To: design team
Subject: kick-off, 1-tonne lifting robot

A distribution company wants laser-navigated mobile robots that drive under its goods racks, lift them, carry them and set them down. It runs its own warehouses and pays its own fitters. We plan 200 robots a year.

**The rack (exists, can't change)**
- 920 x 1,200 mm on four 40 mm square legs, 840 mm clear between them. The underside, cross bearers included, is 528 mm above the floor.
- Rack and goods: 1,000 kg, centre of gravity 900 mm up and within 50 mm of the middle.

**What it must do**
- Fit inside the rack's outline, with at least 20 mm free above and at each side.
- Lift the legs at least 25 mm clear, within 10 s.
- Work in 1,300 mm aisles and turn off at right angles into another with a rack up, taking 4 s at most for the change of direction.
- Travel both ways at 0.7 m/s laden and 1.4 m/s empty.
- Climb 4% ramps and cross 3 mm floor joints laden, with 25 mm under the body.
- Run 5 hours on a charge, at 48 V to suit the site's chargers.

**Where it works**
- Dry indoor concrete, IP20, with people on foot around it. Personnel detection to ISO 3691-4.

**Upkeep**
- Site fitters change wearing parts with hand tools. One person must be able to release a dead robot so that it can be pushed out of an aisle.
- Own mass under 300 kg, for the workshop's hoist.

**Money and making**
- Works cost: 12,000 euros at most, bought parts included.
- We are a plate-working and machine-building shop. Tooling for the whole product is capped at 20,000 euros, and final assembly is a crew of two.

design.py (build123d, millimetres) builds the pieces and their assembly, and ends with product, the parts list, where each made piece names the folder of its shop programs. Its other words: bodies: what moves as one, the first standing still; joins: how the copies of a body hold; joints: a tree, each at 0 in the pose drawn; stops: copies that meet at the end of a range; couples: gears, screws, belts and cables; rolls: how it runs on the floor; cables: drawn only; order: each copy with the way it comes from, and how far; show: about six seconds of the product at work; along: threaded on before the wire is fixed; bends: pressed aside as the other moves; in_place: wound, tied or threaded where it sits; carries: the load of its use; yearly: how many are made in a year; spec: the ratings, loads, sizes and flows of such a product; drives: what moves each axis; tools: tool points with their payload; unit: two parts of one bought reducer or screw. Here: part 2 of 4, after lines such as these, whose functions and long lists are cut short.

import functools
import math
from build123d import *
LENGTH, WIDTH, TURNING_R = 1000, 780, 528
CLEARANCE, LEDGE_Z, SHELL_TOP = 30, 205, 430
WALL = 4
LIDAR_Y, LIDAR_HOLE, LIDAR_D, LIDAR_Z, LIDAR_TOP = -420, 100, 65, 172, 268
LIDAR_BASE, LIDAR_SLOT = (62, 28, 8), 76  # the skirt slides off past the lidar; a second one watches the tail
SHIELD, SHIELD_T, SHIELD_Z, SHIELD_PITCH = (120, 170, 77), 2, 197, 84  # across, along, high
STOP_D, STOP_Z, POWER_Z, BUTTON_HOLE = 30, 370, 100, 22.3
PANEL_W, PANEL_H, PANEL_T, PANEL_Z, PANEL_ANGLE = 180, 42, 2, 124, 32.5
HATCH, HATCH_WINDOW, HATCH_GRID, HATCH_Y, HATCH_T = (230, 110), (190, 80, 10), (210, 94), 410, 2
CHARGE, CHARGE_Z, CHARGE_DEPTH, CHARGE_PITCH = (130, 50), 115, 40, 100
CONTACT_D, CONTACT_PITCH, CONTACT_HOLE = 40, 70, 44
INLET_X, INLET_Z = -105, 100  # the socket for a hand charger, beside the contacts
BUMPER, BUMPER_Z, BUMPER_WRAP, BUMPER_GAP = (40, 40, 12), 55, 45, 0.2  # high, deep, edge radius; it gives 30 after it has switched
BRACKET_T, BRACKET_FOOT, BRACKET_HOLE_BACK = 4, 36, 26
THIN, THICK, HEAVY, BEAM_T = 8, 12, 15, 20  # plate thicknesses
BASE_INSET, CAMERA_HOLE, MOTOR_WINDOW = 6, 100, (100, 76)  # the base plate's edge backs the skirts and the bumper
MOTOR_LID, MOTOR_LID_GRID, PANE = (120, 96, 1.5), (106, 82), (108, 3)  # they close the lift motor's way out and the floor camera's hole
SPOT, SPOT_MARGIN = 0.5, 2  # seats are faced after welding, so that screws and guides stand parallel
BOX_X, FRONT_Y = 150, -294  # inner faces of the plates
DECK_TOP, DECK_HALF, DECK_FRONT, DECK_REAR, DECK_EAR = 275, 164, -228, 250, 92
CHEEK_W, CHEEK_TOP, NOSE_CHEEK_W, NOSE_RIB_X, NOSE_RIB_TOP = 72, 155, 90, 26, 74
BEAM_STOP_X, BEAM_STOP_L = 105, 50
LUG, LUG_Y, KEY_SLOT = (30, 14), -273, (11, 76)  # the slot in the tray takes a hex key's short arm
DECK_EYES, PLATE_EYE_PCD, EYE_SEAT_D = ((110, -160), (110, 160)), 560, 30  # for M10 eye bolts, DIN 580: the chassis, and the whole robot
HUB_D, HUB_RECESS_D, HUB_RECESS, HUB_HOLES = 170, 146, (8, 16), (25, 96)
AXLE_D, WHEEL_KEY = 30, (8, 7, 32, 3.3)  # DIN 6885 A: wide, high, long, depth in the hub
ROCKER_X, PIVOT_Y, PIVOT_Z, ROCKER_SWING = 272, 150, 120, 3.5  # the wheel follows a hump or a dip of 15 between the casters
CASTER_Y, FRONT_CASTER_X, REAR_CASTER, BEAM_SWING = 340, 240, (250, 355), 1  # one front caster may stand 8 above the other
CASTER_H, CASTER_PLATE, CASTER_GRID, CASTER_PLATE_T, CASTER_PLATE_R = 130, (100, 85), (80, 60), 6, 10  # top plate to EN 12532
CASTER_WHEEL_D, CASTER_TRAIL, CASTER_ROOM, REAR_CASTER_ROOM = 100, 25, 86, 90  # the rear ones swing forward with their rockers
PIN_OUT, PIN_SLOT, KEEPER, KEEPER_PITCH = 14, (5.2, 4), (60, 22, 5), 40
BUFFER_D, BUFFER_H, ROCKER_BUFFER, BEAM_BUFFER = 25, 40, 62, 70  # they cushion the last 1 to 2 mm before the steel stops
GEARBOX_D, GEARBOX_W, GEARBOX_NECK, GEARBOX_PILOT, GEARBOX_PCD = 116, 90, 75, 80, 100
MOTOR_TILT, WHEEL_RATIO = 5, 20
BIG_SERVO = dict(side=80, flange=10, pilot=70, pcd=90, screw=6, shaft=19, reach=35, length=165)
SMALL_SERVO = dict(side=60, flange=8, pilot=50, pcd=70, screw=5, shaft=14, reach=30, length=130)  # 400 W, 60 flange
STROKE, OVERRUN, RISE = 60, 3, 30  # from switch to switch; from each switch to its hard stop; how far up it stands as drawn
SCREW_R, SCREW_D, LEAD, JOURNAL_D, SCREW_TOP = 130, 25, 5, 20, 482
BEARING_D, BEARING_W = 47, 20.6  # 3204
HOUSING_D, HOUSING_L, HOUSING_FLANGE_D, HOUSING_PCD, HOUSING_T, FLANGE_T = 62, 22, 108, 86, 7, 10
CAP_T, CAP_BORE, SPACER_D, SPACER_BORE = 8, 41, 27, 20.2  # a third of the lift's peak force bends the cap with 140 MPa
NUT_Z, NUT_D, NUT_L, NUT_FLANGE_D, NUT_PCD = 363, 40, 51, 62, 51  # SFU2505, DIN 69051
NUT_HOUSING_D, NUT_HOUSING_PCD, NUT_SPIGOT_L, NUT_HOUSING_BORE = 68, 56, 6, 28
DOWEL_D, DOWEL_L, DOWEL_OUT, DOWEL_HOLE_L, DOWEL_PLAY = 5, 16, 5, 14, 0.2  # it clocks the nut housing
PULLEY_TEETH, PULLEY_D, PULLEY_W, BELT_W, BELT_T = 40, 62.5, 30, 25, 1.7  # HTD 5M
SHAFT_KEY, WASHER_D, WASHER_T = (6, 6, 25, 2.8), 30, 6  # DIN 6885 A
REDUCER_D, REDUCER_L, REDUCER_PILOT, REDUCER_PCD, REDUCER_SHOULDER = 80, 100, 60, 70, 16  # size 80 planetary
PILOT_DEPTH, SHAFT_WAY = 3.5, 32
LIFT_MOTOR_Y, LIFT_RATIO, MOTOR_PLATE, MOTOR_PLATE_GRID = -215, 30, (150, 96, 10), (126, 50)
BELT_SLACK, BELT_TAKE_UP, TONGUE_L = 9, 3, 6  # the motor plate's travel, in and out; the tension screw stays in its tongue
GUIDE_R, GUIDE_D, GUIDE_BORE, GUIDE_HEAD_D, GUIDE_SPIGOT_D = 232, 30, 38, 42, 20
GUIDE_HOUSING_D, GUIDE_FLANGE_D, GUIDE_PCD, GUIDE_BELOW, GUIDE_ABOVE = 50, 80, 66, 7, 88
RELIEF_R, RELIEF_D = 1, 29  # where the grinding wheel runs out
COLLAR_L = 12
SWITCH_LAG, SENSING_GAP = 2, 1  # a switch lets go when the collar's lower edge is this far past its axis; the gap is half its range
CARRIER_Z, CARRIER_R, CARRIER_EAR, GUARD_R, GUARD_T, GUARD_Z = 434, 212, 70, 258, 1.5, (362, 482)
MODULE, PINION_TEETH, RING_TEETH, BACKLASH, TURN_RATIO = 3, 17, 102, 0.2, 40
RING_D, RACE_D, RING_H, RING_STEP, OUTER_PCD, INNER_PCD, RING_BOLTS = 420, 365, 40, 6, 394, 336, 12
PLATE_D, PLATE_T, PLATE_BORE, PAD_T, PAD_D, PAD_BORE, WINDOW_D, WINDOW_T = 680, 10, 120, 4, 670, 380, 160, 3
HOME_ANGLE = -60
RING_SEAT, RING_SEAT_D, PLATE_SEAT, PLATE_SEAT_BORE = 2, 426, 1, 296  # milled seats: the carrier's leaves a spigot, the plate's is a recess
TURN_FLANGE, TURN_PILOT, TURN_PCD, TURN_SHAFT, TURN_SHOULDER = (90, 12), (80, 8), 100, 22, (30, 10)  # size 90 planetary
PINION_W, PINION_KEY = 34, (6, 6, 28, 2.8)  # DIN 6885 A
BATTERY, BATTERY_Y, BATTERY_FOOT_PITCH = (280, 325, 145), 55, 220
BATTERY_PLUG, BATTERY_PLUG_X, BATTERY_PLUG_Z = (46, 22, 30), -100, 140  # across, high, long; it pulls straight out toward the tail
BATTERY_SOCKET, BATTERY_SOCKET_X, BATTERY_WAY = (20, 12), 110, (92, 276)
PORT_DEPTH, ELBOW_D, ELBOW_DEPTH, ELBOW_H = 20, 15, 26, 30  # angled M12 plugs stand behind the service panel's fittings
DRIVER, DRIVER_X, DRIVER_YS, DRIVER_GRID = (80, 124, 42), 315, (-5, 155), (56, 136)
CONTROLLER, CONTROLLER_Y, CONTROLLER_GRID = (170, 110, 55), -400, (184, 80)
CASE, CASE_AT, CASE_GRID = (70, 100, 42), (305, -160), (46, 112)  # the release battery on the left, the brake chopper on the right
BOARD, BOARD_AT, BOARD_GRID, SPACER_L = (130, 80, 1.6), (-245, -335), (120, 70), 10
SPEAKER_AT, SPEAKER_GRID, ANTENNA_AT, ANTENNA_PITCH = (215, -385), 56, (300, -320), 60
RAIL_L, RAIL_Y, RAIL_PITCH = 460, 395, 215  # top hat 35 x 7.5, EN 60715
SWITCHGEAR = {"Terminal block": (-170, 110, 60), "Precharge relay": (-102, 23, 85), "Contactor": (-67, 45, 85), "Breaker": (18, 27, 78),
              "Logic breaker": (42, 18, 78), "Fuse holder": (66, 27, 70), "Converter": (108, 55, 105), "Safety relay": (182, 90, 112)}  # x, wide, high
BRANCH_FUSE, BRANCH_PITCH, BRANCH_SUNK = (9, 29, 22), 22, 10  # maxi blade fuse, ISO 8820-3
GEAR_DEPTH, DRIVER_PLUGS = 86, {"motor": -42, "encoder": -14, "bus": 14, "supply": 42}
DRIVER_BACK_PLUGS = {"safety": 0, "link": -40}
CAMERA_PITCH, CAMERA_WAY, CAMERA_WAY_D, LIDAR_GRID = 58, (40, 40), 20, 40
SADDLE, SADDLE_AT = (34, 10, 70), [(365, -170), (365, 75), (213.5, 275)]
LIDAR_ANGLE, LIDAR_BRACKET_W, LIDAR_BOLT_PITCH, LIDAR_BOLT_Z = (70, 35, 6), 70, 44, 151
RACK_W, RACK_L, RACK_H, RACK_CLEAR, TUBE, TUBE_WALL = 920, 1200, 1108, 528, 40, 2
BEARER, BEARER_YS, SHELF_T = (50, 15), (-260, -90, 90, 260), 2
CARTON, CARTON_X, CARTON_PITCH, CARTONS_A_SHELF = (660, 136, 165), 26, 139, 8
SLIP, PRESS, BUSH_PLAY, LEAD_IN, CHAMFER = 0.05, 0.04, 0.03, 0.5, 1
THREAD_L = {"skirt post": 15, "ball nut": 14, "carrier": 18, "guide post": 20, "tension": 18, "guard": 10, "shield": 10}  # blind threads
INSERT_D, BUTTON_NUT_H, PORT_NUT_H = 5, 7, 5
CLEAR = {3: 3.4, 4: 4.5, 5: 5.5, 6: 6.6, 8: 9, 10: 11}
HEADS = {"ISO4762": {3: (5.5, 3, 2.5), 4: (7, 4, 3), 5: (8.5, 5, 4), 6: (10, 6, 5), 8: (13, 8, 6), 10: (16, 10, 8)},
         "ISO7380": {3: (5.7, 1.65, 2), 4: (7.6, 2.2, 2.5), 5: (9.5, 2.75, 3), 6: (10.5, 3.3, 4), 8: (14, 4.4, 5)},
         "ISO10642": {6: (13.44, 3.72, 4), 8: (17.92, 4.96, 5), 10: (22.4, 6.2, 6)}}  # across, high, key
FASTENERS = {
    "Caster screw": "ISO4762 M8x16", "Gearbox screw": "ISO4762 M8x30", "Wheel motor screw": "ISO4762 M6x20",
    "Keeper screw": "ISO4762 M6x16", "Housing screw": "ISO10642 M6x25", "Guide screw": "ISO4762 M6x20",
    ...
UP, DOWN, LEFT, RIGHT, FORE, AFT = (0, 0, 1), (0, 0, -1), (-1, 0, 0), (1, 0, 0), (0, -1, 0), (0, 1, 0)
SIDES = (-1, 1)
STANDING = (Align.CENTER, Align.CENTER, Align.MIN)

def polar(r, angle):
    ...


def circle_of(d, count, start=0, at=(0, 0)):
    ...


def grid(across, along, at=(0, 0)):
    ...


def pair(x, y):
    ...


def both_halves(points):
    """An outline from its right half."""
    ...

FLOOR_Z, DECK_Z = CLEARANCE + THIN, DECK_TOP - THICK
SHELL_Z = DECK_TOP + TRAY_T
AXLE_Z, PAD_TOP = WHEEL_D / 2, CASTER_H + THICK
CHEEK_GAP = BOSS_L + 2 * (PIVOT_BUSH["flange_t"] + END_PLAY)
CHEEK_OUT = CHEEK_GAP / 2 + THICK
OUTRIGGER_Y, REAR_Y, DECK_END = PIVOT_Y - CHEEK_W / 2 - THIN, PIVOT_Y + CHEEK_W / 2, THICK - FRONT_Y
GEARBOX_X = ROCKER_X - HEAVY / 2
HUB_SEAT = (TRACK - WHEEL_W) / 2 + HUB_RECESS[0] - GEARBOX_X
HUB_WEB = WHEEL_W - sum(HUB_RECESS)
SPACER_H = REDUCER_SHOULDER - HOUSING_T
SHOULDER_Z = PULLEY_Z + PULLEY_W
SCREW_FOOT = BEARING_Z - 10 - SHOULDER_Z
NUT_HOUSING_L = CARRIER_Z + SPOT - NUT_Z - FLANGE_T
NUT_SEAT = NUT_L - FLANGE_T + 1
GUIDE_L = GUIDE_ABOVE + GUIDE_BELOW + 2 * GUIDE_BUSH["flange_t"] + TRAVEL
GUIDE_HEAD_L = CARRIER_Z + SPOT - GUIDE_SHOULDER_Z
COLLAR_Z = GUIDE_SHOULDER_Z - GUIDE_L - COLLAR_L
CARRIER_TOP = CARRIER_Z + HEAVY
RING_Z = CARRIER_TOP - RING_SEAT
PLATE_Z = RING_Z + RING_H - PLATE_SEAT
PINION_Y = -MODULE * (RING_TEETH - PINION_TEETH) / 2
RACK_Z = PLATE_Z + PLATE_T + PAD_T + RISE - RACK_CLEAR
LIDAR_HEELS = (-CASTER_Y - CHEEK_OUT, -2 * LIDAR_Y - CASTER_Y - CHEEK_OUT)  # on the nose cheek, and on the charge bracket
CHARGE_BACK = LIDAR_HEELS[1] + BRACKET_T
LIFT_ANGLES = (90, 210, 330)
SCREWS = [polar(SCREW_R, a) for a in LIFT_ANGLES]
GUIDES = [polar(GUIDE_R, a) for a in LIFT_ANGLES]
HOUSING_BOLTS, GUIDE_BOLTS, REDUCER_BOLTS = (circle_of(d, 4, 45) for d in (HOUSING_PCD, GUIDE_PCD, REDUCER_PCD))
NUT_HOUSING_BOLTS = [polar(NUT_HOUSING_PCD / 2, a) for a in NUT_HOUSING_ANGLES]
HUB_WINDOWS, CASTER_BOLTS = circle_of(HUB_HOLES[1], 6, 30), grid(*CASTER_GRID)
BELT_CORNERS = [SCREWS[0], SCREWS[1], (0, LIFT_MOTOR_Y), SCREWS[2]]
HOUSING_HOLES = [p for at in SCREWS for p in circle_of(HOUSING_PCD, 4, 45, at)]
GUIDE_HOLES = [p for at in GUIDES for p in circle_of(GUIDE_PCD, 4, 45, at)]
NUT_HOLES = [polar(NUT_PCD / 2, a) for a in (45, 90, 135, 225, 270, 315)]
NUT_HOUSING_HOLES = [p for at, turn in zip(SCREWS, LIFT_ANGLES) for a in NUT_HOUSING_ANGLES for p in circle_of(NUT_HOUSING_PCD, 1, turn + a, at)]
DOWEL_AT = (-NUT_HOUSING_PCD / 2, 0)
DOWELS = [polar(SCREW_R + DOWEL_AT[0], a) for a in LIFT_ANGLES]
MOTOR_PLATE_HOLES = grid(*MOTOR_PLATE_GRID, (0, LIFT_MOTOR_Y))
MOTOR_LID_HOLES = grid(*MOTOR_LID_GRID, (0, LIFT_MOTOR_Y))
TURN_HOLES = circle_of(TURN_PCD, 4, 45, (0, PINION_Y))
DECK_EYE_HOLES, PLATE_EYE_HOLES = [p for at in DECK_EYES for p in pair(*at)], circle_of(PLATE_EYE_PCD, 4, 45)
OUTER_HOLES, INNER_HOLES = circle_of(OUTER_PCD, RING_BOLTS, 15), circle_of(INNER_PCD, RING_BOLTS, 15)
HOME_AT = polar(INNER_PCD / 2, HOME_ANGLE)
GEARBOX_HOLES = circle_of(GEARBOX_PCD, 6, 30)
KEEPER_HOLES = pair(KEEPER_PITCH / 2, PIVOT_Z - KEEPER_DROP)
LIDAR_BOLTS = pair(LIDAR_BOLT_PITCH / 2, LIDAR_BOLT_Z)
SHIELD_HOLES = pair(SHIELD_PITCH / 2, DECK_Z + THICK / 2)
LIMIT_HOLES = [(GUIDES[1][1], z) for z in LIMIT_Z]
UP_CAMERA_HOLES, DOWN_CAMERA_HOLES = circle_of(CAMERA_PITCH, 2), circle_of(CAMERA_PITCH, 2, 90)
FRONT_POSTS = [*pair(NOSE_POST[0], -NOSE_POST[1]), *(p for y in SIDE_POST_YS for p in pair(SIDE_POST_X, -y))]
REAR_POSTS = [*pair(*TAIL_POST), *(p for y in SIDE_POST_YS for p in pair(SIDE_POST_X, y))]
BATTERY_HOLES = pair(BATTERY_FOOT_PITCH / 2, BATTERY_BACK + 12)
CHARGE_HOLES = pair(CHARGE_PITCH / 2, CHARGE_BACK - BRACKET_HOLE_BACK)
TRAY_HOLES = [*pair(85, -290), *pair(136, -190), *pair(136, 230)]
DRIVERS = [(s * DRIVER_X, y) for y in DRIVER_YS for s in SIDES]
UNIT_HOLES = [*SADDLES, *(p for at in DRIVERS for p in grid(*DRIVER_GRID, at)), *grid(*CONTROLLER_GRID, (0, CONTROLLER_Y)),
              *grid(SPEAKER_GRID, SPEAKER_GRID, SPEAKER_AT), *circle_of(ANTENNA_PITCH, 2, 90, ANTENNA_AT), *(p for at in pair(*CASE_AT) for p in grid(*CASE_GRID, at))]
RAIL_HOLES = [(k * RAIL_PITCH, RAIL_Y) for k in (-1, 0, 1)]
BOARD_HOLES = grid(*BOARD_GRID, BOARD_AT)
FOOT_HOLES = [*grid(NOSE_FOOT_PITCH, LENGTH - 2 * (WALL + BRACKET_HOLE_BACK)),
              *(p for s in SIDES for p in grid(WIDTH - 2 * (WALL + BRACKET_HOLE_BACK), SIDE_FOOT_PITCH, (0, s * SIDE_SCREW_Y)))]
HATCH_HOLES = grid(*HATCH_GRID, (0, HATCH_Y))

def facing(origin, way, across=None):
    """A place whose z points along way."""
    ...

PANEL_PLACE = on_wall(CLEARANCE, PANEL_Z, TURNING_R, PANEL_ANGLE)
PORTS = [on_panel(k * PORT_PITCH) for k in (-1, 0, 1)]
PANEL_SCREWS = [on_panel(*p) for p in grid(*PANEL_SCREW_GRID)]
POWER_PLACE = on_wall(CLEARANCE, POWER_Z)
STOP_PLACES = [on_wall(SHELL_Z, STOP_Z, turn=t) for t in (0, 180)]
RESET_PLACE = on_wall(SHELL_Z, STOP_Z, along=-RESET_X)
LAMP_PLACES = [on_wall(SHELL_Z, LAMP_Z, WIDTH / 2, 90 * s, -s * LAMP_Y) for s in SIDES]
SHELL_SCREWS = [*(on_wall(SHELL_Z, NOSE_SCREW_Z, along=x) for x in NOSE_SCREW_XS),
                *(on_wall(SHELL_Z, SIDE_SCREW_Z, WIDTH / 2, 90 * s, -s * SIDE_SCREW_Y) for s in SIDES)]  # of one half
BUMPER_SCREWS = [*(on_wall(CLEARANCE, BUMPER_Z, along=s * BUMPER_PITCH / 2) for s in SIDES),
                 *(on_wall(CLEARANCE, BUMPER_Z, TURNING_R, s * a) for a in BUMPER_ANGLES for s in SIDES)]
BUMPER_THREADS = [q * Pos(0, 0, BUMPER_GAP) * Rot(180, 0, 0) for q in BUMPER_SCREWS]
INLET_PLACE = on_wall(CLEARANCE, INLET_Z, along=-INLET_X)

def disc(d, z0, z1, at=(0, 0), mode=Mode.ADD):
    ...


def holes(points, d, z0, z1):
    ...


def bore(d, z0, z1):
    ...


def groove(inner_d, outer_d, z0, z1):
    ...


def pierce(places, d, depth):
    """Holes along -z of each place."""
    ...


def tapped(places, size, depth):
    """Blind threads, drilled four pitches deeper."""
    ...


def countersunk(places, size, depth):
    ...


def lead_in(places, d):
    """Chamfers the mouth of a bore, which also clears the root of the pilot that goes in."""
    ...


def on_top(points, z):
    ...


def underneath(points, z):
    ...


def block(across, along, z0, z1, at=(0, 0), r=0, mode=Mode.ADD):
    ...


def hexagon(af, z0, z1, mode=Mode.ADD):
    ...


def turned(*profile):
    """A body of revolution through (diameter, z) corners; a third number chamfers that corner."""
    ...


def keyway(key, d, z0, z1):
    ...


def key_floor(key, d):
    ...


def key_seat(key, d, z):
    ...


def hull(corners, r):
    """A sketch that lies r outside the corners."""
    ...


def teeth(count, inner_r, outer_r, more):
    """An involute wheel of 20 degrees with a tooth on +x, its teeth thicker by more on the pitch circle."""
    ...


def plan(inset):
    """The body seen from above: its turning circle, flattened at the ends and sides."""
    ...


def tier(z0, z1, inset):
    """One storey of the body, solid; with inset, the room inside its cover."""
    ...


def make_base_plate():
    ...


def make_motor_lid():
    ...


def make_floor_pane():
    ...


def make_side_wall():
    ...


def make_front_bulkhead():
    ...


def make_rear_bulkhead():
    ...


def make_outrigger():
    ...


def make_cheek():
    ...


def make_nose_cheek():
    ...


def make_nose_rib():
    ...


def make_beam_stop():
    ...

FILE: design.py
# Lift
def make_bearing_housing():
    seat = HOUSING_T - BEARING_W
    with BuildPart() as p:
        turned((CAP_BORE, -HOUSING_L, LEAD_IN), (HOUSING_D - SLIP, -HOUSING_L, CHAMFER), (HOUSING_D - SLIP, -SPOT), (HOUSING_FLANGE_D, -SPOT, LEAD_IN),
               (HOUSING_FLANGE_D, HOUSING_T, LEAD_IN), (BEARING_D, HOUSING_T, LEAD_IN), (BEARING_D, seat), (CAP_BORE, seat))
        holes(HOUSING_BOLTS, CLEAR[6], -SPOT, HOUSING_T)
    return p.part


def make_bearing_cap():
    with BuildPart() as p:
        disc(HOUSING_FLANGE_D, 0, CAP_T)
        bore(CAP_BORE, 0, CAP_T)
        countersunk(on_top(HOUSING_BOLTS, CAP_T), 6, CAP_T)
    return p.part


def make_pulley_spacer():
    with BuildPart() as p:
        turned((SPACER_BORE, 0), (SPACER_D, 0), (SPACER_D, SPACER_H), (SPACER_BORE, SPACER_H))
    return p.part


def make_nut_housing():
    top, seat = NUT_HOUSING_L + NUT_SPIGOT_L, NUT_SEAT
    with BuildPart() as p:
        turned((NUT_D, 0, LEAD_IN), (NUT_HOUSING_D, 0, LEAD_IN), (NUT_HOUSING_D, NUT_HOUSING_L, LEAD_IN), (NUT_D - SLIP, NUT_HOUSING_L),
               (NUT_D - SLIP, top, CHAMFER), (NUT_HOUSING_BORE, top, LEAD_IN), (NUT_HOUSING_BORE, seat), (NUT_D, seat))
        tapped(underneath(NUT_HOLES, 0), 6, THREAD_L["ball nut"])
        tapped(on_top(NUT_HOUSING_BOLTS, NUT_HOUSING_L), 6, THREAD_L["carrier"])
        pierce(on_top([DOWEL_AT], NUT_HOUSING_L), DOWEL_D, DOWEL_HOLE_L)
    return p.part


def make_guide_housing():
    with BuildPart() as p:
        turned((GUIDE_BORE, -GUIDE_BELOW, LEAD_IN), (GUIDE_HOUSING_D - SLIP, -GUIDE_BELOW, CHAMFER), (GUIDE_HOUSING_D - SLIP, -SPOT),
               (GUIDE_FLANGE_D, -SPOT, LEAD_IN), (GUIDE_FLANGE_D, FLANGE_T, LEAD_IN), (GUIDE_HOUSING_D, FLANGE_T),
               (GUIDE_HOUSING_D, GUIDE_ABOVE, LEAD_IN), (GUIDE_BORE, GUIDE_ABOVE, LEAD_IN))
        holes(GUIDE_BOLTS, CLEAR[6], -SPOT, FLANGE_T)
    return p.part


GUIDE_TOP = GUIDE_HEAD_L + HEAVY - SPOT - 1


def make_guide_post():
    """The shoulder at z = 0 is the lift's lower stop."""
    with BuildPart() as p:
        turned((0, -GUIDE_L), (GUIDE_D - SLIP, -GUIDE_L, CHAMFER), (GUIDE_D - SLIP, -RELIEF_R), (RELIEF_D + 2 * RELIEF_R, -RELIEF_R), (RELIEF_D + 2 * RELIEF_R, 0),
               (GUIDE_HEAD_D, 0, LEAD_IN), (GUIDE_HEAD_D, GUIDE_HEAD_L, LEAD_IN),
               (GUIDE_SPIGOT_D - SLIP, GUIDE_HEAD_L), (GUIDE_SPIGOT_D - SLIP, GUIDE_TOP, CHAMFER), (0, GUIDE_TOP))
        with Locations((0, 0, -RELIEF_R)):
            Torus(RELIEF_D / 2 + RELIEF_R, RELIEF_R, mode=Mode.SUBTRACT)
        tapped(underneath([(0, 0)], -GUIDE_L) + on_top([(0, 0)], GUIDE_TOP), 8, THREAD_L["guide post"])
    return p.part


def make_stop_collar():
    """The lift's upper stop, and the target of its limit switches."""
    with BuildPart() as p:
        turned((0, 0), (GUIDE_HEAD_D, 0, LEAD_IN), (GUIDE_HEAD_D, COLLAR_L, LEAD_IN), (0, COLLAR_L))
        countersunk(underneath([(0, 0)], 0), 8, COLLAR_L)
    return p.part


TENSION_THREAD = facing((0, -MOTOR_PLATE[1] / 2 - TONGUE_L, MOTOR_PLATE[2] / 2), FORE)


def make_motor_plate():
    across, along, thickness = MOTOR_PLATE
    with BuildPart() as p:
        with BuildSketch():
            RectangleRounded(across, along, 8)
            with Locations((0, -along / 2)):
                RectangleRounded(LUG[0], 2 * TONGUE_L, 3)
            with Locations(*grid(*MOTOR_PLATE_GRID, (0, (BELT_TAKE_UP - BELT_SLACK) / 2))):
                SlotCenterToCenter(BELT_SLACK + BELT_TAKE_UP, CLEAR[8], rotation=90, mode=Mode.SUBTRACT)
        extrude(amount=thickness)
        bore(REDUCER_PILOT, 0, PILOT_DEPTH)
        bore(SHAFT_WAY, 0, thickness)
        countersunk(on_top(REDUCER_BOLTS, thickness), 6, thickness)
        tapped([TENSION_THREAD], 5, THREAD_L["tension"])
    return p.part


def make_shaft_washer():
    with BuildPart() as p:
        disc(WASHER_D, 0, WASHER_T)
        countersunk(on_top([(0, 0)], WASHER_T), 8, WASHER_T)
    return p.part


GUARD_SCREWS = [facing((*polar(GUARD_R, a), HEAVY / 2), (*polar(1, a), 0)) for a in LIFT_ANGLES]
CARRIER_WINDOWS = [polar(SCREW_R - 5, a) for a in (30, 150)]


def make_carrier():
    with BuildPart() as p:
        with BuildSketch():
            Circle(CARRIER_R)
            for angle in LIFT_ANGLES:
                Rectangle(2 * GUARD_R, CARRIER_EAR, rotation=angle, align=(Align.MIN, Align.CENTER))
            Circle(GUARD_R, mode=Mode.INTERSECT)
        extrude(amount=HEAVY)
        holes([(0, 0), *CARRIER_WINDOWS], CAMERA_HOLE, 0, HEAVY)
        holes(SCREWS, NUT_D, 0, HEAVY)
        holes(GUIDES, GUIDE_SPIGOT_D, 0, HEAVY)
        holes(SCREWS, NUT_HOUSING_D + SPOT_MARGIN, 0, SPOT)
        holes(GUIDES, GUIDE_HEAD_D + SPOT_MARGIN, 0, SPOT)
        lead_in(underneath(SCREWS, SPOT), NUT_D)
        lead_in(underneath(GUIDES, SPOT), GUIDE_SPIGOT_D)
        groove(RACE_D - SLIP, RING_SEAT_D, HEAVY - RING_SEAT, HEAVY)
        holes([(0, PINION_Y)], TURN_PILOT[0], 0, HEAVY)
        holes(TURN_HOLES, 6, 0, HEAVY)
        countersunk(on_top(NUT_HOUSING_HOLES, HEAVY), 6, HEAVY)
        holes(DOWELS, DOWEL_D + DOWEL_PLAY, 0, HEAVY)
        holes(OUTER_HOLES, 10, 0, HEAVY)
        holes([HOME_AT], 12, 0, HEAVY)
        tapped(GUARD_SCREWS, 5, THREAD_L["guard"])
    return p.part


def make_guard():
    """It closes the gap under the raised plate; its seam lies on +x."""
    with BuildPart() as p:
        z0, z1 = (z - CARRIER_Z for z in GUARD_Z)
        turned((2 * GUARD_R, z0), (2 * (GUARD_R + GUARD_T), z0), (2 * (GUARD_R + GUARD_T), z1), (2 * GUARD_R, z1))
        pierce([q * Pos(0, 0, GUARD_T) for q in GUARD_SCREWS], CLEAR[5], 2 * GUARD_T)
    return p.part


# Turntable
def make_pinion():  # the hob's tip rounds the roots to R1; they are drawn sharp
    pitch_r = MODULE * PINION_TEETH / 2
    with BuildPart() as p:
        extrude(teeth(PINION_TEETH, pitch_r - 1.25 * MODULE, pitch_r + MODULE, -BACKLASH), PINION_W, dir=UP)
        bore(TURN_SHAFT, 0, PINION_W)
        keyway(PINION_KEY, TURN_SHAFT, 0, PINION_W)
    return p.part


def make_load_plate():
    with BuildPart() as p:
        disc(PLATE_D, 0, PLATE_T)
        bore(PLATE_BORE, 0, PLATE_T)
        groove(PLATE_SEAT_BORE, RACE_D + 2 * SLIP, 0, PLATE_SEAT)
        countersunk(on_top(INNER_HOLES, PLATE_T), 10, PLATE_T)
        holes(PLATE_EYE_HOLES, 10, 0, PLATE_T)
    return p.part


def make_grip_pad():
    with BuildPart() as p:
        disc(PAD_D, 0, PAD_T)
        bore(PAD_BORE, 0, PAD_T)
        holes(PLATE_EYE_HOLES, EYE_SEAT_D, 0, PAD_T)
    return p.part


def make_camera_window():
    with BuildPart() as p:
        disc(WINDOW_D, 0, WINDOW_T)
    return p.part


def make_interlock_board():
    with BuildPart() as p:
        block(*BOARD[:2], 0, BOARD[2])
        holes(grid(*BOARD_GRID), 3.2, 0, BOARD[2])
    return p.part


# What it carries
SHELVES = (RACK_CLEAR, RACK_H - TUBE)


def make_rack():
    with BuildPart() as p:
        for z in SHELVES:
            with BuildSketch(Plane.XY.offset(z)):
                Rectangle(RACK_W, RACK_L)
                Rectangle(RACK_W - 2 * TUBE, RACK_L - 2 * TUBE, mode=Mode.SUBTRACT)
            extrude(amount=TUBE)
            block(RACK_W - 2 * TUBE, RACK_L - 2 * TUBE, z + BEARER[1], z + BEARER[1] + SHELF_T)
            for y in BEARER_YS:
                block(RACK_W - 2 * TUBE, BEARER[0], z, z + BEARER[1], (0, y))
        for at in grid(RACK_W - TUBE, RACK_L - TUBE):
            block(TUBE, TUBE, 0, RACK_H, at)
        for at in grid(RACK_W - TUBE, RACK_L - TUBE):
            block(TUBE - 2 * TUBE_WALL, TUBE - 2 * TUBE_WALL, 0, RACK_H - TUBE_WALL, at, mode=Mode.SUBTRACT)
        for z in SHELVES:
            with BuildSketch(Plane.XY.offset(z + TUBE_WALL)):
                Rectangle(RACK_W - 2 * TUBE_WALL, RACK_L - 2 * TUBE_WALL)
                Rectangle(RACK_W - 2 * (TUBE - TUBE_WALL), RACK_L - 2 * (TUBE - TUBE_WALL), mode=Mode.SUBTRACT)
            extrude(amount=TUBE - 2 * TUBE_WALL, mode=Mode.SUBTRACT)
    return p.part


def make_carton():
    with BuildPart() as p:
        block(*CARTON[:2], 0, CARTON[2])
        fillet(p.edges().filter_by(Axis.X), 3)
    return p.part


# Bought drive parts
def servo_case(side, flange, pilot, pcd, screw, shaft, reach, length):
    """Stator, brake and encoder behind the flange at z = 0; the plugs stand on +x."""
    corners = circle_of(pcd, 4, 45)
    with BuildPart() as p:
        block(side, side, -0.55 * length, 0, r=6)
        block(side - 2, side - 2, -0.82 * length, -0.55 * length, r=6)  # brake
        disc(side - 4, -length, -0.82 * length)  # encoder
        disc(pilot - SLIP, 0, 3)
        holes(corners, 2.4 * screw, -length, -flange)
        holes(corners, CLEAR[screw], -flange, 0)
        for z in servo_plugs(length):
            block(20, 22, z - 11, z + 11, (side / 2 + 4, 0), 3)
        bore(shaft + SLIP, -flange, 3)
        bore(side / 2 + 1, -length / 2, -flange)
    return p.part


def servo_plugs(length):
    """Where the power plug and the encoder plug stand."""
    return (-0.45 * length, -0.9 * length)


def servo_rotor(side, flange, shaft, reach, length, **_):
    with BuildPart() as p:
        turned((0, -length / 2), (side / 2, -length / 2), (side / 2, -flange), (shaft, -flange), (shaft, reach, LEAD_IN), (0, reach))
        block(4, 5, 8, reach - 2, (shaft / 2, 0))  # its key
    return p.part


def input_hub(servo, length):
    """A reducer's keyed input; the motor's flange lies at z = 0."""
    with BuildPart() as p:
        disc(servo["shaft"] + 14, 5, servo["reach"] + 3)
        disc(servo["shaft"] + 24, 8, 18)  # its bearing
        disc(14, servo["reach"] + 3, length)
        bore(servo["shaft"], 0, servo["reach"] + 1)
        block(4.4, 5, 0, servo["reach"] + 1, (servo["shaft"] / 2, 0), mode=Mode.SUBTRACT)
    return p.part


def motor_seat(place, servo, length):
    pierce([place], servo["pilot"], 4)
    pierce([place], servo["shaft"] + 14 + SLIP, servo["reach"] + 3)
    pierce([place * Pos(0, 0, -9)], servo["shaft"] + 24 + SLIP, 9)
    pierce([place], 15, length + 2)
    pierce([place * Pos(x, y) for x, y in circle_of(servo["pcd"], 4, 45)], servo["screw"], 13)


GEARBOX_SEAT = facing((GEARBOX_NECK, 0, -GEARBOX_W / 2), RIGHT, UP)
GEARBOX_HUB_L, REDUCER_HUB_L = GEARBOX_NECK - 21, REDUCER_L / 2 + 8
REDUCER_SEAT = facing((0, 0, -REDUCER_L), DOWN, RIGHT)


def make_wheel_gearbox():
    with BuildPart() as p:
        turned((0, -GEARBOX_W), (GEARBOX_D, -GEARBOX_W, 4), (GEARBOX_D, 0, 1), (GEARBOX_PILOT - SLIP, 0), (GEARBOX_PILOT - SLIP, 12, 1), (0, 12))
        block(GEARBOX_NECK, 82, -GEARBOX_W + 4, -4, (GEARBOX_NECK / 2, 0))
        bore(40 + SLIP, -GEARBOX_W + 15, 12)
        motor_seat(GEARBOX_SEAT, BIG_SERVO, GEARBOX_HUB_L)
        pierce(on_top(GEARBOX_HOLES, 0), 8, 18)
    return p.part


def make_wheel_shaft():
    seat_end = HUB_SEAT + HUB_WEB - 1
    with BuildPart() as p:
        turned((0, -GEARBOX_W + 15), (40, -GEARBOX_W + 15), (40, HUB_SEAT), (AXLE_D - 0.02, HUB_SEAT), (AXLE_D - 0.02, seat_end, LEAD_IN),
               (25, seat_end), (25, seat_end + 12, 1), (0, seat_end + 12))
        key_seat(WHEEL_KEY, AXLE_D, HUB_SEAT + HUB_WEB / 2 - 1)
    return p.part


def make_lift_reducer():
    with BuildPart() as p:
        turned((0, -REDUCER_L), (REDUCER_D, -REDUCER_L, 1), (REDUCER_D, 0, LEAD_IN), (REDUCER_PILOT - SLIP, 0), (REDUCER_PILOT - SLIP, 3, LEAD_IN), (0, 3))
        bore(25 + SLIP, -REDUCER_L / 2, 3)
        motor_seat(REDUCER_SEAT, SMALL_SERVO, REDUCER_HUB_L)
        pierce(on_top(REDUCER_BOLTS, 0), 6, 13)
    return p.part


def make_turn_reducer():
    (side, flange), (pilot, high) = TURN_FLANGE, TURN_PILOT
    with BuildPart() as p:
        turned((0, -REDUCER_L), (REDUCER_D, -REDUCER_L, 1), (REDUCER_D, 0), (pilot - SLIP, 0), (pilot - SLIP, high, CHAMFER), (0, high))
        block(side, side, -flange, 0, r=8)
        bore(TURN_SHOULDER[0] + SLIP, -REDUCER_L / 2, high)
        motor_seat(REDUCER_SEAT, SMALL_SERVO, REDUCER_HUB_L)
        holes(circle_of(TURN_PCD, 4, 45), CLEAR[6], -flange, 0)
    return p.part


LIFT_OUTPUT = dict(collar=25, shoulder=REDUCER_SHOULDER, d=JOURNAL_D, hub=PULLEY_W, key=SHAFT_KEY)
TURN_OUTPUT = dict(collar=TURN_SHOULDER[0], shoulder=TURN_SHOULDER[1], d=TURN_SHAFT, hub=PINION_W, key=PINION_KEY)


def shaft_tip(shoulder, hub, **_):
    return shoulder + hub - 2


def reducer_shaft(collar, shoulder, d, hub, key):
    tip = shaft_tip(shoulder, hub)
    with BuildPart() as p:
        turned((0, -REDUCER_L / 2), (collar, -REDUCER_L / 2), (collar, shoulder), (d - 0.02, shoulder), (d - 0.02, tip, LEAD_IN), (0, tip))
        key_seat(key, d, (shoulder + tip) / 2)
        bore(8, tip - 19, tip)
        bore(15, -REDUCER_L / 2, 9 - REDUCER_L / 2)  # round the sun wheel
    return p.part


def make_key(key):
    with BuildPart() as p:
        with BuildSketch():
            SlotOverall(key[2], key[0])
        extrude(amount=key[1])
    return p.part


def make_dowel():
    with BuildPart() as p:
        turned((0, 0), (DOWEL_D, 0, LEAD_IN), (DOWEL_D, DOWEL_L, LEAD_IN), (0, DOWEL_L))
    return p.part


def make_locknut(d, outside, height):  # DIN 981
    with BuildPart() as p:
        turned((d, 0), (outside, 0, 1), (outside, height, 1), (d, height))
        with PolarLocations(outside / 2, 4):
            Box(4, 4, height, align=STANDING, mode=Mode.SUBTRACT)
    return p.part


def make_caster_plate():
    with BuildPart() as p:
        block(*CASTER_PLATE, CASTER_H - CASTER_PLATE_T, CASTER_H, r=CASTER_PLATE_R)
        disc(76, CASTER_H - 14, CASTER_H - CASTER_PLATE_T)
        bore(40 + SLIP, CASTER_H - 14, CASTER_H - CASTER_PLATE_T)
        holes(CASTER_BOLTS, CLEAR[8], 0, CASTER_H)
    return p.part


def make_caster_fork():
    axle = CASTER_WHEEL_D / 2
    with BuildPart() as p:
        disc(76, CASTER_H - 24, CASTER_H - 14)
        disc(40, CASTER_H - 14, CASTER_H - CASTER_PLATE_T)
        with BuildSketch(Plane.YZ):
            Polygon((-30, CASTER_H - 24), (CASTER_TRAIL - 15, axle - 8), (CASTER_TRAIL + 17, axle), (34, CASTER_H - 24), align=None)
            with Locations((CASTER_TRAIL, axle)):
                Circle(18)
                Circle(7.5 + SLIP / 2, mode=Mode.SUBTRACT)
        extrude(amount=6.5, both=True)
    return p.part


def make_caster_wheels():
    with BuildPart() as p:
        turned((0, -30), (40, -30), (40, -32), (CASTER_WHEEL_D, -32, 2), (CASTER_WHEEL_D, -7, 2), (15, -7),
               (15, 7), (CASTER_WHEEL_D, 7, 2), (CASTER_WHEEL_D, 32, 2), (40, 32), (40, 30), (0, 30))
    return p.part


def flanged_bush(inside, outside, length, flange_d, flange_t):
    """As pressed in; its flange lies above z = 0."""
    foot = flange_t - length
    with BuildPart() as p:
        turned((inside + BUSH_PLAY, foot, LEAD_IN), (outside + PRESS, foot, LEAD_IN), (outside + PRESS, 0), (flange_d, 0),
               (flange_d, flange_t, LEAD_IN), (inside + BUSH_PLAY, flange_t, LEAD_IN))
    return p.part


def make_buffer():
    with BuildPart() as p:
        turned((0, -THIN), (8, -THIN, LEAD_IN), (8, 0), (BUFFER_D, 0), (BUFFER_D, BUFFER_H, 4), (0, BUFFER_H))
    return p.part


def make_ball_screw():
    """Its journal lies under the shoulder at z = 0, and ends in an M20 x 1 thread."""
    with BuildPart() as p:
        turned((0, SCREW_FOOT), (JOURNAL_D, SCREW_FOOT, LEAD_IN), (JOURNAL_D, 0), (SCREW_D, 0), (SCREW_D, SCREW_TOP - SHOULDER_Z, 1), (0, SCREW_TOP - SHOULDER_Z))
        key_seat(SHAFT_KEY, JOURNAL_D, -PULLEY_W / 2)
    return p.part


def make_ball_nut():
    with BuildPart() as p:
        turned((SCREW_D + SLIP, 0), (NUT_FLANGE_D, 0), (NUT_FLANGE_D, FLANGE_T), (NUT_D - SLIP, FLANGE_T), (NUT_D - SLIP, NUT_L, LEAD_IN), (SCREW_D + SLIP, NUT_L))
        block(48, NUT_FLANGE_D, 0, NUT_L, mode=Mode.INTERSECT)
        holes(NUT_HOLES, CLEAR[6], 0, FLANGE_T)
    return p.part


def bearing_ring(inside, outside):
    with BuildPart() as p:
        turned((inside, 0, LEAD_IN), (outside, 0, LEAD_IN), (outside, BEARING_W, LEAD_IN), (inside, BEARING_W, LEAD_IN))
    return p.part


def make_pulley():
    with BuildPart() as p:
        with BuildSketch():
            Circle(PULLEY_D / 2)
            with PolarLocations(PULLEY_D / 2 - 0.55, PULLEY_TEETH):
                Circle(1.65, mode=Mode.SUBTRACT)
        extrude(amount=PULLEY_W)
        disc(PULLEY_D + 8, 0, 1.5)
        disc(PULLEY_D + 8, PULLEY_W - 1.5, PULLEY_W)
        bore(JOURNAL_D, 0, PULLEY_W)
        keyway(SHAFT_KEY, JOURNAL_D, 0, PULLEY_W)
    return p.part


def make_belt():  # its back, without the teeth
    with BuildPart() as p:
        extrude(hull(BELT_CORNERS, PULLEY_D / 2 + BELT_T), BELT_W, dir=UP)
        extrude(hull(BELT_CORNERS, PULLEY_D / 2), BELT_W, dir=UP, mode=Mode.SUBTRACT)
    return p.part


def make_fixed_ring():
    top = RING_H - RING_STEP
    with BuildPart() as p:
        turned((RACE_D + SLIP, 0, LEAD_IN), (RING_D, 0, 1), (RING_D, top, 1), (RACE_D + SLIP, top))
        holes(OUTER_HOLES, CLEAR[10], 0, top)
        holes(OUTER_HOLES, 18, top - 11, top)
    return p.part


def make_geared_ring():
    pitch_r = MODULE * RING_TEETH / 2
    with BuildPart() as p:
        turned((0, RING_STEP), (RACE_D, RING_STEP), (RACE_D, RING_H, 0.3), (0, RING_H))
        extrude(teeth(RING_TEETH, pitch_r - 0.8 * MODULE, pitch_r + 1.25 * MODULE, BACKLASH), RING_H, dir=UP, mode=Mode.SUBTRACT)
        holes(INNER_HOLES, 10, RING_H - 20, RING_H)
        holes(circle_of(INNER_PCD, 2, HOME_ANGLE + 90), 12, 0, RING_STEP + 5)  # the home marks, where the rack lies lengthwise
    return p.part


# Bought electrics
def make_lidar():
    height = LIDAR_TOP - LIDAR_Z
    with BuildPart() as p:
        block(LIDAR_BASE[0], LIDAR_BASE[0], 0, LIDAR_BASE[1], r=LIDAR_BASE[2])
        turned((0, LIDAR_BASE[1]), (LIDAR_D, LIDAR_BASE[1]), (LIDAR_D, 44), (LIDAR_D - 2, 44), (LIDAR_D - 2, height - 10), (LIDAR_D, height - 10), (LIDAR_D, height, 3), (0, height))
        for at in pair(35, 0):  # plugs: the stop circuit's on -x, Ethernet on +x
            block(10, 18, 4, 20, at, 3)
        holes(grid(LIDAR_GRID, LIDAR_GRID), 4, 0, 9)
    return p.part


def keyed_plug(depth):
    """The M12 plug on a panel fitting's back, IEC 61076-2-101."""
    disc(12, -depth, 5 - depth)
    block(3, 2, -depth, 5 - depth, (6, 0), mode=Mode.SUBTRACT)


def make_stop_button():  # for a 22 mm hole, IEC 60947-5-5
    with BuildPart() as p:
        turned((0, -35), (21, -35), (21, -16), (22, -16), (22, 0), (29, 0), (29, 4), (20, 5), (20, 9), (STOP_D, 10), (STOP_D, 19), (0, 19))
        fillet(p.edges().filter_by(GeomType.CIRCLE).sort_by(Axis.Z)[-1], 6)
        keyed_plug(40)
    return p.part


def panel_fitting(thread, bezel, face, depth, sunk):
    """A button, lamp or socket, with its bezel on z = 0."""
    with BuildPart() as p:
        turned((0, -15), (thread, -15), (thread, 0), (bezel, 0), (bezel, 3, 1.2), (face, 3), (face, 3 - sunk), (0, 3 - sunk))
        disc(thread - 1, 5 - depth, 0)
        keyed_plug(depth)
    return p.part


def make_service_socket():
    with BuildPart() as p:
        add(panel_fitting(16, 19, 15, PORT_DEPTH, 0.5))
        block(11.7, 8, -10, 3, mode=Mode.SUBTRACT)  # RJ45
    return p.part


def make_key_switch():
    with BuildPart() as p:
        add(panel_fitting(16, 19, 13, PORT_DEPTH, 0.5))
        block(2, 8, -10, 3, mode=Mode.SUBTRACT)
    return p.part


ELBOW_AXIS = ELBOW_DEPTH - ELBOW_D / 2


def make_panel_plug():  # angled M12, IEC 61076-2-101
    """The fitting's back lies at z = 0, and the lead leaves toward +y."""
    with BuildPart() as p:
        turned((0, -ELBOW_DEPTH), (ELBOW_D, -ELBOW_DEPTH, 2), (ELBOW_D, 4.5, LEAD_IN), (12, 4.5), (12, -0.5), (0, -0.5))
        with Locations(facing((0, 0, -ELBOW_AXIS), AFT)):
            Cylinder(ELBOW_D / 2 - 1.5, ELBOW_H, align=STANDING)
    return p.part


def make_charging_socket():
    with BuildPart() as p:
        add(panel_fitting(22, 30, 20, 28, 2))
        holes(pair(4, 0), 3, -10, 3)
    return p.part


def make_nut(d, af, height):
    with BuildPart() as p:
        hexagon(af, 0, height)
        bore(d, 0, height)
    return p.part


def make_sensor():  # M12 x 1, IEC 60947-5-2; it senses at z = 0
    with BuildPart() as p:
        turned((0, -48), (10, -48), (10, -40), (12, -40), (12, 0, LEAD_IN), (0, 0))
    return p.part


def make_camera():
    with BuildPart() as p:
        block(CAMERA_PITCH + 12, 24, 0, 4, r=5)
        block(42, 42, 0, 28, r=5)
        turned((0, 28), (30, 28), (30, 38), (22, 38), (22, 36), (0, 36))
        holes(UP_CAMERA_HOLES, CLEAR[4], 0, 4)
    return p.part

def make_battery():
    across, along, high = BATTERY
    with BuildPart() as p:
        block(across, along, 0, high, (0, along / 2), 6)
        block(across - 30, 48, 0, 4, (0, along), 6)
        with BuildSketch(Plane.XZ.offset(-along)):  # keyed two-pole plug, 175 A
            with Locations((BATTERY_PLUG_X, BATTERY_PLUG_Z - FLOOR_Z)):
                RectangleRounded(*BATTERY_PLUG[:2], 3)
        extrude(amount=BATTERY_PLUG[2], dir=AFT)
        with BuildSketch(Plane.XZ.offset(-along)):  # sockets for CAN and the on switch, and for the hand charger's lead
            with Locations((BATTERY_SOCKET_X, BATTERY_PLUG_Z - FLOOR_Z), (INLET_X, INLET_Z - FLOOR_Z)):
                Circle(BATTERY_SOCKET[0] / 2)
        extrude(amount=BATTERY_SOCKET[1], dir=AFT)
        block(70, 24, CHARGE_Z - FLOOR_Z - 15, CHARGE_Z - FLOOR_Z + 15, (0, along), 4)  # socket for the charging contacts
        holes([(x, y - BATTERY_Y) for x, y in BATTERY_HOLES], CLEAR[8], 0, 4)
    return p.part


def make_charge_block():
    with BuildPart() as p:
        block(*CHARGE, 0, CHARGE_DEPTH - WALL - 2, r=6)
        for at in pair(CONTACT_PITCH / 2, 0):
            disc(CONTACT_D, 0, CHARGE_DEPTH, at)
        holes(pair(CHARGE_PITCH / 2, 0), 5, 0, 10)
    return p.part


def make_bumper():  # round the tail and both its arcs, over the body's whole width
    high, deep, edge = BUMPER
    with BuildPart() as p:
        extrude(Plane.XY.offset(BUMPER_Z - high / 2) * plan(-deep), high, dir=UP)
        fillet(p.edges().filter_by(Axis.Z, reverse=True), edge)
        add(tier(CLEARANCE, LEDGE_Z, -BUMPER_GAP), mode=Mode.SUBTRACT)
        with BuildSketch():
            Polygon((0, 0), *(polar(LENGTH, s * BUMPER_WRAP - 90) for s in SIDES), align=None)
            Rectangle(WIDTH, 2 * LENGTH, mode=Mode.INTERSECT)
        extrude(amount=LEDGE_Z, dir=UP, mode=Mode.INTERSECT)
        pierce(BUMPER_THREADS, 4, 8)
    return p.part


def flanged_case(size, pattern):
    block(*size[:2], 0, size[2], r=4)
    block(pattern[0] + 12, pattern[1] + 12, 0, 4, r=4)
    holes(grid(*pattern), CLEAR[4], 0, 4)


def make_servo_driver():  # its plugs face -x, those for the stop circuit and the DC link +x
    with BuildPart() as p:
        flanged_case(DRIVER, DRIVER_GRID)
        for k in range(-3, 4):
            block(5, DRIVER[1], DRIVER[2] - 10, DRIVER[2], (10 * k, 0), mode=Mode.SUBTRACT)
        for y in DRIVER_PLUGS.values():
            block(16, 18, 6, 30, (-DRIVER[0] / 2, y), 2)
        for y in DRIVER_BACK_PLUGS.values():
            block(8, 22, 6, 30, (DRIVER[0] / 2, y), 2)
    return p.part


def make_release_battery():
    with BuildPart() as p:
        flanged_case(CASE, CASE_GRID)
    return p.part


def make_brake_chopper():
    with BuildPart() as p:
        flanged_case(CASE, CASE_GRID)
        for k in range(-2, 3):
            block(5, CASE[1], CASE[2] - 10, CASE[2], (10 * k, 0), mode=Mode.SUBTRACT)
    return p.part


def make_controller():  # its plugs face +y
    with BuildPart() as p:
        flanged_case(CONTROLLER, CONTROLLER_GRID)
        for k in range(-7, 8):
            block(5, CONTROLLER[1], CONTROLLER[2] - 8, CONTROLLER[2], (10 * k, 0), mode=Mode.SUBTRACT)
        for x in (-54, -18, 18, 54):
            block(30, 16, 8, 42, (x, CONTROLLER[1] / 2), 2)
    return p.part


def make_speaker():  # it sounds down into the slot
    with BuildPart() as p:
        block(SPEAKER_GRID + 12, SPEAKER_GRID + 12, 0, 4, r=6)
        turned((0, 4), (60, 4), (40, 18), (40, 30, 2), (0, 30))
        bore(50, 0, 3)
        holes(grid(SPEAKER_GRID, SPEAKER_GRID), CLEAR[4], 0, 4)
    return p.part


def make_antenna():  # under the plastic shell
    with BuildPart() as p:
        block(20, ANTENNA_PITCH + 12, 0, 4, r=5)
        turned((0, 0), (46, 0), (46, 18), (30, 70, 4), (0, 70))
        holes(circle_of(ANTENNA_PITCH, 2, 90), CLEAR[4], 0, 4)
    return p.part


def make_rail():  # top hat 35 x 7.5, EN 60715
    with BuildPart() as p:
        with BuildSketch(Plane.YZ):
            Polygon(*both_halves([(13.5, 0), (13.5, 6.5), (17.5, 6.5), (17.5, 7.5), (12.5, 7.5), (12.5, 1)]), align=None)
        extrude(amount=RAIL_L / 2, both=True)
        holes([(x, 0) for x, _ in RAIL_HOLES], CLEAR[4], 0, 1)
    return p.part


BRANCHES = [((k - 1.5) * BRANCH_PITCH, 0) for k in range(len(DRIVERS))]


def rail_device(name):  # its foot clips round the rail's lips
    _, wide, high = SWITCHGEAR[name]
    with BuildPart() as p:
        with BuildSketch(Plane.YZ):
            Polygon(*both_halves([(17.5, 7.5), (17.5, 6.5), (15.5, 6.5), (15.5, 3), (GEAR_DEPTH / 2, 3), (GEAR_DEPTH / 2, 0.75 * high), (22.5, 0.75 * high), (22.5, high)]), align=None)
        extrude(amount=wide / 2, both=True)
        holes(grid(wide / 2, GEAR_DEPTH - 20), 6, 0.75 * high - 4, high)  # terminal screws
        if name.lower().endswith("breaker"):
            block(wide - 6, 8, high, high + 10, (0, 6), 2)
        if name == "Terminal block":
            for at in BRANCHES:
                block(*BRANCH_FUSE[:2], high - BRANCH_SUNK, high, at, mode=Mode.SUBTRACT)
    return p.part


def make_branch_fuse():
    with BuildPart() as p:
        block(*BRANCH_FUSE[:2], 0, BRANCH_FUSE[2])
    return p.part


def make_grommet(hole, t):
    with BuildPart() as p:
        turned((hole - 6, -2), (hole + 3, -2, 1), (hole + 3, 0), (hole, 0), (hole, t), (hole + 6, t), (hole + 6, t + 2, 1), (hole - 6, t + 2))
    return p.part


def make_cable_saddle():  # the cables snap in from above, and are tied to it
    x, high = SADDLE[0] / 2, SADDLE[2]
    with BuildPart() as p:
        with BuildSketch(Plane.XZ):
            Polygon(*both_halves([(x, 0), (x, high), (5, high), (5, high - 2), (x - 2, high - 2), (x - 2, 4)]), align=None)
        extrude(amount=SADDLE[1] / 2, both=True)
        bore(CLEAR[4], 0, 4)
    return p.part


def hex_spacer(d, af, length, thread):  # male and female
    with BuildPart() as p:
        hexagon(af, 0, length)
        disc(d, -2 * d, 0)
        bore(d, length - thread, length)
    return p.part


def make_insert():
    with BuildPart() as p:
        turned((4, -WALL), (INSERT_D, -WALL), (INSERT_D, 0), (4, 0))
    return p.part


@functools.cache
def screw(name):
    """The standard screw that a piece of this name is."""
    standard, size = FASTENERS[name].split(" M")
    d, length = map(int, size.split("x"))
    across, high, key = HEADS[standard][d]
    shank = [(0, -length), (d, -length, 0.12 * d)]
    with BuildPart() as p:
        if standard == "ISO10642":
            turned(*shank, (d, -high), (across, 0), (0, 0))
        else:
            turned(*shank, (d, 0), (across, 0), (across, high), (0, high))
            fillet(p.edges().filter_by(GeomType.CIRCLE).sort_by(Axis.Z)[-1], (0.8 if standard == "ISO7380" else 0.1) * high)
        top = 0 if standard == "ISO10642" else high
        hexagon(key, top - 0.55 * high, top, Mode.SUBTRACT)
    return p.part


# Where the pieces stand. Of a pair, the first is at -x.
FLIP, ABOUT_TURN = Rot(180, 0, 0), Rot(0, 0, 180)
BOTH_ENDS = (Pos(), ABOUT_TURN)
RAISED, ON_TRAY, ON_RACK = Pos(0, 0, RISE), Pos(0, 0, SHELL_Z), Pos(0, 0, RACK_Z)
PIVOTS = [*(facing((s * ROCKER_X, PIVOT_Y, PIVOT_Z), (s, 0, 0), (0, s, 0)) for s in SIDES), facing((0, -CASTER_Y, PIVOT_Z), FORE, RIGHT)]
CASTERS = [*pair(*REAR_CASTER), *pair(FRONT_CASTER_X, -CASTER_Y)]
GEARBOXES = [facing((s * GEARBOX_X, 0, AXLE_Z), (s, 0, 0), (0, *polar(1, 180 - MOTOR_TILT))) for s in SIDES]
WHEEL_MOTORS = [q * GEARBOX_SEAT * FLIP for q in GEARBOXES]
WHEELS = [q * Pos(0, 0, HUB_SEAT - HUB_RECESS[0]) for q in GEARBOXES]
REDUCERS = [Pos(0, LIFT_MOTOR_Y, DECK_TOP), RAISED * Pos(0, PINION_Y, CARRIER_Z) * Rot(0, 0, 90)]  # lift, turntable
REDUCER_SHAFTS = [REDUCERS[0], REDUCERS[1] * ABOUT_TURN]
SERVOS = [q * Pos(0, 0, -REDUCER_L) for q in REDUCERS]
BALL_SCREWS = on_top(SCREWS, SHOULDER_Z)
BALL_NUTS = [q * Rot(0, 0, a) for q, a in zip(on_top(SCREWS, NUT_Z + RISE), LIFT_ANGLES)]
COLLARS = on_top(GUIDES, COLLAR_Z + RISE)
WASHERS = [*(q * Pos(0, 0, out["shoulder"] + out["hub"]) for q, out in zip(REDUCERS, (LIFT_OUTPUT, TURN_OUTPUT))), *on_top(GUIDES, CARRIER_TOP + RISE)]
CARRIER = Pos(0, 0, CARRIER_Z + RISE)
SENSOR_OUT = GUIDES[2][0] - GUIDE_HEAD_D / 2 - SENSING_GAP - BOX_X - THIN
SENSORS = [*(facing((-BOX_X - THIN - SENSOR_OUT, y, z), LEFT) for y, z in LIMIT_HOLES), Pos(*HOME_AT, RING_Z + RING_STEP - SENSING_GAP + RISE)]
SENSOR_NUTS = [*(q * Pos(0, 0, -SENSOR_OUT) for q in SENSORS[:2]), CARRIER * Pos(*HOME_AT) * FLIP]
CAMERAS = [Pos(0, 0, DECK_TOP), Pos(0, 0, DECK_Z) * Rot(0, 0, 90) * FLIP]
CHARGE_BLOCK = facing((0, CHARGE_BACK, CHARGE_Z), AFT, RIGHT)
INLET, RESET = ABOUT_TURN * INLET_PLACE, ABOUT_TURN * RESET_PLACE
BUTTONS = [POWER_PLACE, *STOP_PLACES, *LAMP_PLACES, INLET, RESET]
PANEL_FRONT, BEHIND_WALL = Pos(0, 0, PANEL_T), Pos(0, 0, -WALL) * FLIP
PANEL_PLUGS = [PANEL_PLACE * q * PANEL_FRONT * Pos(0, 0, -PORT_DEPTH) for q in PORTS]
DRIVER_PLACES = [ON_TRAY * Pos(x, y) * Rot(0, 0, 180 * (x < 0)) for x, y in DRIVERS]
CONTACTOR_PITCH = SWITCHGEAR["Contactor"][1] + 3

SCREWED = {
    "Caster screw": [q for at in CASTERS for q in underneath(grid(*CASTER_GRID, at), CASTER_H - CASTER_PLATE_T)],
    "Gearbox screw": [g * q for g in GEARBOXES for q in on_top(GEARBOX_HOLES, HEAVY)],
    "Wheel motor screw": [m * q for m in WHEEL_MOTORS for q in underneath(circle_of(BIG_SERVO["pcd"], 4, 45), -BIG_SERVO["flange"])],
    "Keeper screw": [q * Pos(x, y - PIVOT_Z, CHEEK_OUT + KEEPER[2]) for q in PIVOTS for x, y in KEEPER_HOLES],
    "Housing screw": on_top(HOUSING_HOLES, DECK_TOP + HOUSING_T + CAP_T),
    "Guide screw": on_top(GUIDE_HOLES, DECK_TOP + FLANGE_T),
    "Ball nut screw": [n * q for n in BALL_NUTS for q in underneath(NUT_HOLES, 0)],
    "Carrier screw": on_top(NUT_HOUSING_HOLES, CARRIER_TOP + RISE),
    "Guide post screw": [q * Pos(0, 0, WASHER_T) for q in WASHERS[2:]],
    "Collar screw": [q * FLIP for q in COLLARS],
    "Servo screw": [m * q for m in SERVOS for q in underneath(circle_of(SMALL_SERVO["pcd"], 4, 45), -SMALL_SERVO["flange"])],
    "Lift reducer screw": [REDUCERS[0] * q for q in on_top(REDUCER_BOLTS, MOTOR_PLATE[2])],
    "Turn reducer screw": underneath(TURN_HOLES, CARRIER_Z - TURN_FLANGE[1] + RISE),
    "Shaft screw": [q * Pos(0, 0, WASHER_T) for q in WASHERS[:2]],
    "Motor plate screw": on_top(MOTOR_PLATE_HOLES, DECK_TOP + MOTOR_PLATE[2]),
    "Tension screw": [facing((0, LUG_Y - THICK, DECK_TOP + MOTOR_PLATE[2] / 2), FORE)],
    "Ring screw": on_top(OUTER_HOLES, RING_Z + RING_H - RING_STEP - 11 + RISE),
    "Load plate screw": on_top(INNER_HOLES, PLATE_Z + PLATE_T + RISE),
    "Guard screw": [CARRIER * q * Pos(0, 0, GUARD_T) for q in GUARD_SCREWS],
    "Tray screw": on_top(TRAY_HOLES, SHELL_Z),
    "Post screw": underneath(FRONT_POSTS + REAR_POSTS, CLEARANCE),
    "Skirt screw": on_top(FRONT_POSTS + REAR_POSTS, LEDGE_Z),
    "Shell screw": [half * q for half in BOTH_ENDS for q in SHELL_SCREWS],
    "Shield screw": [end * facing((x, -DECK_END - SHIELD_T, z), FORE) for end in BOTH_ENDS for x, z in SHIELD_HOLES],
    "Foot screw": on_top(FOOT_HOLES, SHELL_Z + BRACKET_T),
    "Unit screw": on_top(UNIT_HOLES, SHELL_Z + 4),
    "Rail screw": on_top(RAIL_HOLES, SHELL_Z + 1),
    "Board screw": on_top(BOARD_HOLES, SHELL_Z + SPACER_L + BOARD[2]),
    "Lidar screw": [end * q for end in BOTH_ENDS for q in underneath(grid(LIDAR_GRID, LIDAR_GRID, (0, LIDAR_Y)), LIDAR_Z - LIDAR_ANGLE[2])],
    "Lidar bracket screw": [facing((x, heel - LIDAR_ANGLE[2], z), FORE) for heel in LIDAR_HEELS for x, z in LIDAR_BOLTS],
    "Battery screw": on_top(BATTERY_HOLES, FLOOR_Z + 4),
    "Charge screw": [*(CHARGE_BLOCK * q for q in underneath(pair(CHARGE_PITCH / 2, 0), -BRACKET_T)), *on_top(CHARGE_HOLES, FLOOR_Z + BRACKET_T)],
    "Bumper screw": [ABOUT_TURN * q * BEHIND_WALL for q in BUMPER_SCREWS],
    "Panel screw": [PANEL_PLACE * q * PANEL_FRONT for q in PANEL_SCREWS],
    "Hatch screw": on_top(HATCH_HOLES, SHELL_TOP + HATCH_T),
    "Camera screw": [c * q for c in CAMERAS for q in on_top(UP_CAMERA_HOLES, 4)],
    "Lid screw": underneath(MOTOR_LID_HOLES, CLEARANCE - MOTOR_LID[2])}


def each(places, piece):
    return [place * piece for place in places]


def screws(name):
    return each(SCREWED[name], screw(name))


def lengthwise(x):
    """A plate that stands along y, from x toward +x."""
    return facing((x, 0, 0), RIGHT, AFT)


def crosswise(y):
    """A plate that stands across, from y toward the nose."""
    return facing((0, y, 0), FORE, RIGHT)


def key_in(shaft, key, d, z):
    return shaft * facing((key_floor(key, d), 0, z), RIGHT, UP)


def on_rail(name, shift=0):
    return ON_TRAY * Pos(SWITCHGEAR[name][0] + shift, RAIL_Y)


if __name__ == "__main__":
    servo, servo_shaft, reducer_input = servo_case(**SMALL_SERVO), servo_rotor(**SMALL_SERVO), input_hub(SMALL_SERVO, REDUCER_HUB_L)
    assembly = Compound(children=[
        Pos(0, 0, CLEARANCE) * make_base_plate(),  # Base plate-1
        Pos(0, LIFT_MOTOR_Y, CLEARANCE - MOTOR_LID[2]) * make_motor_lid(),  # Motor lid-1
        Pos(0, 0, FLOOR_Z) * make_floor_pane(),  # Floor pane-1
        *each([lengthwise(-BOX_X - THIN), lengthwise(BOX_X)], make_side_wall()),  # Side wall
        crosswise(FRONT_Y) * make_front_bulkhead(),  # Front bulkhead-1
        crosswise(REAR_Y + THIN) * make_rear_bulkhead(),  # Rear bulkhead-1
        *each([ABOUT_TURN * crosswise(-OUTRIGGER_Y), crosswise(OUTRIGGER_Y + THIN)], make_outrigger()),  # Outrigger
        *each([q * Pos(0, -PIVOT_Z, z) for q in PIVOTS[:2] for z in (-CHEEK_OUT, CHEEK_GAP / 2)], make_cheek()),  # Cheek
        PIVOTS[2] * Pos(0, -PIVOT_Z, CHEEK_GAP / 2) * make_nose_cheek(),  # Nose cheek-1
        *each([Pos(0, -CASTER_Y) * lengthwise(x) for x in (-NOSE_RIB_X - THIN, NOSE_RIB_X)], make_nose_rib()),  # Nose rib
        *each([Pos(0, FRONT_Y - THICK - BEAM_STOP_L / 2) * lengthwise(x) for x in (-BEAM_STOP_X - THICK, BEAM_STOP_X)], make_beam_stop()),  # Beam stop
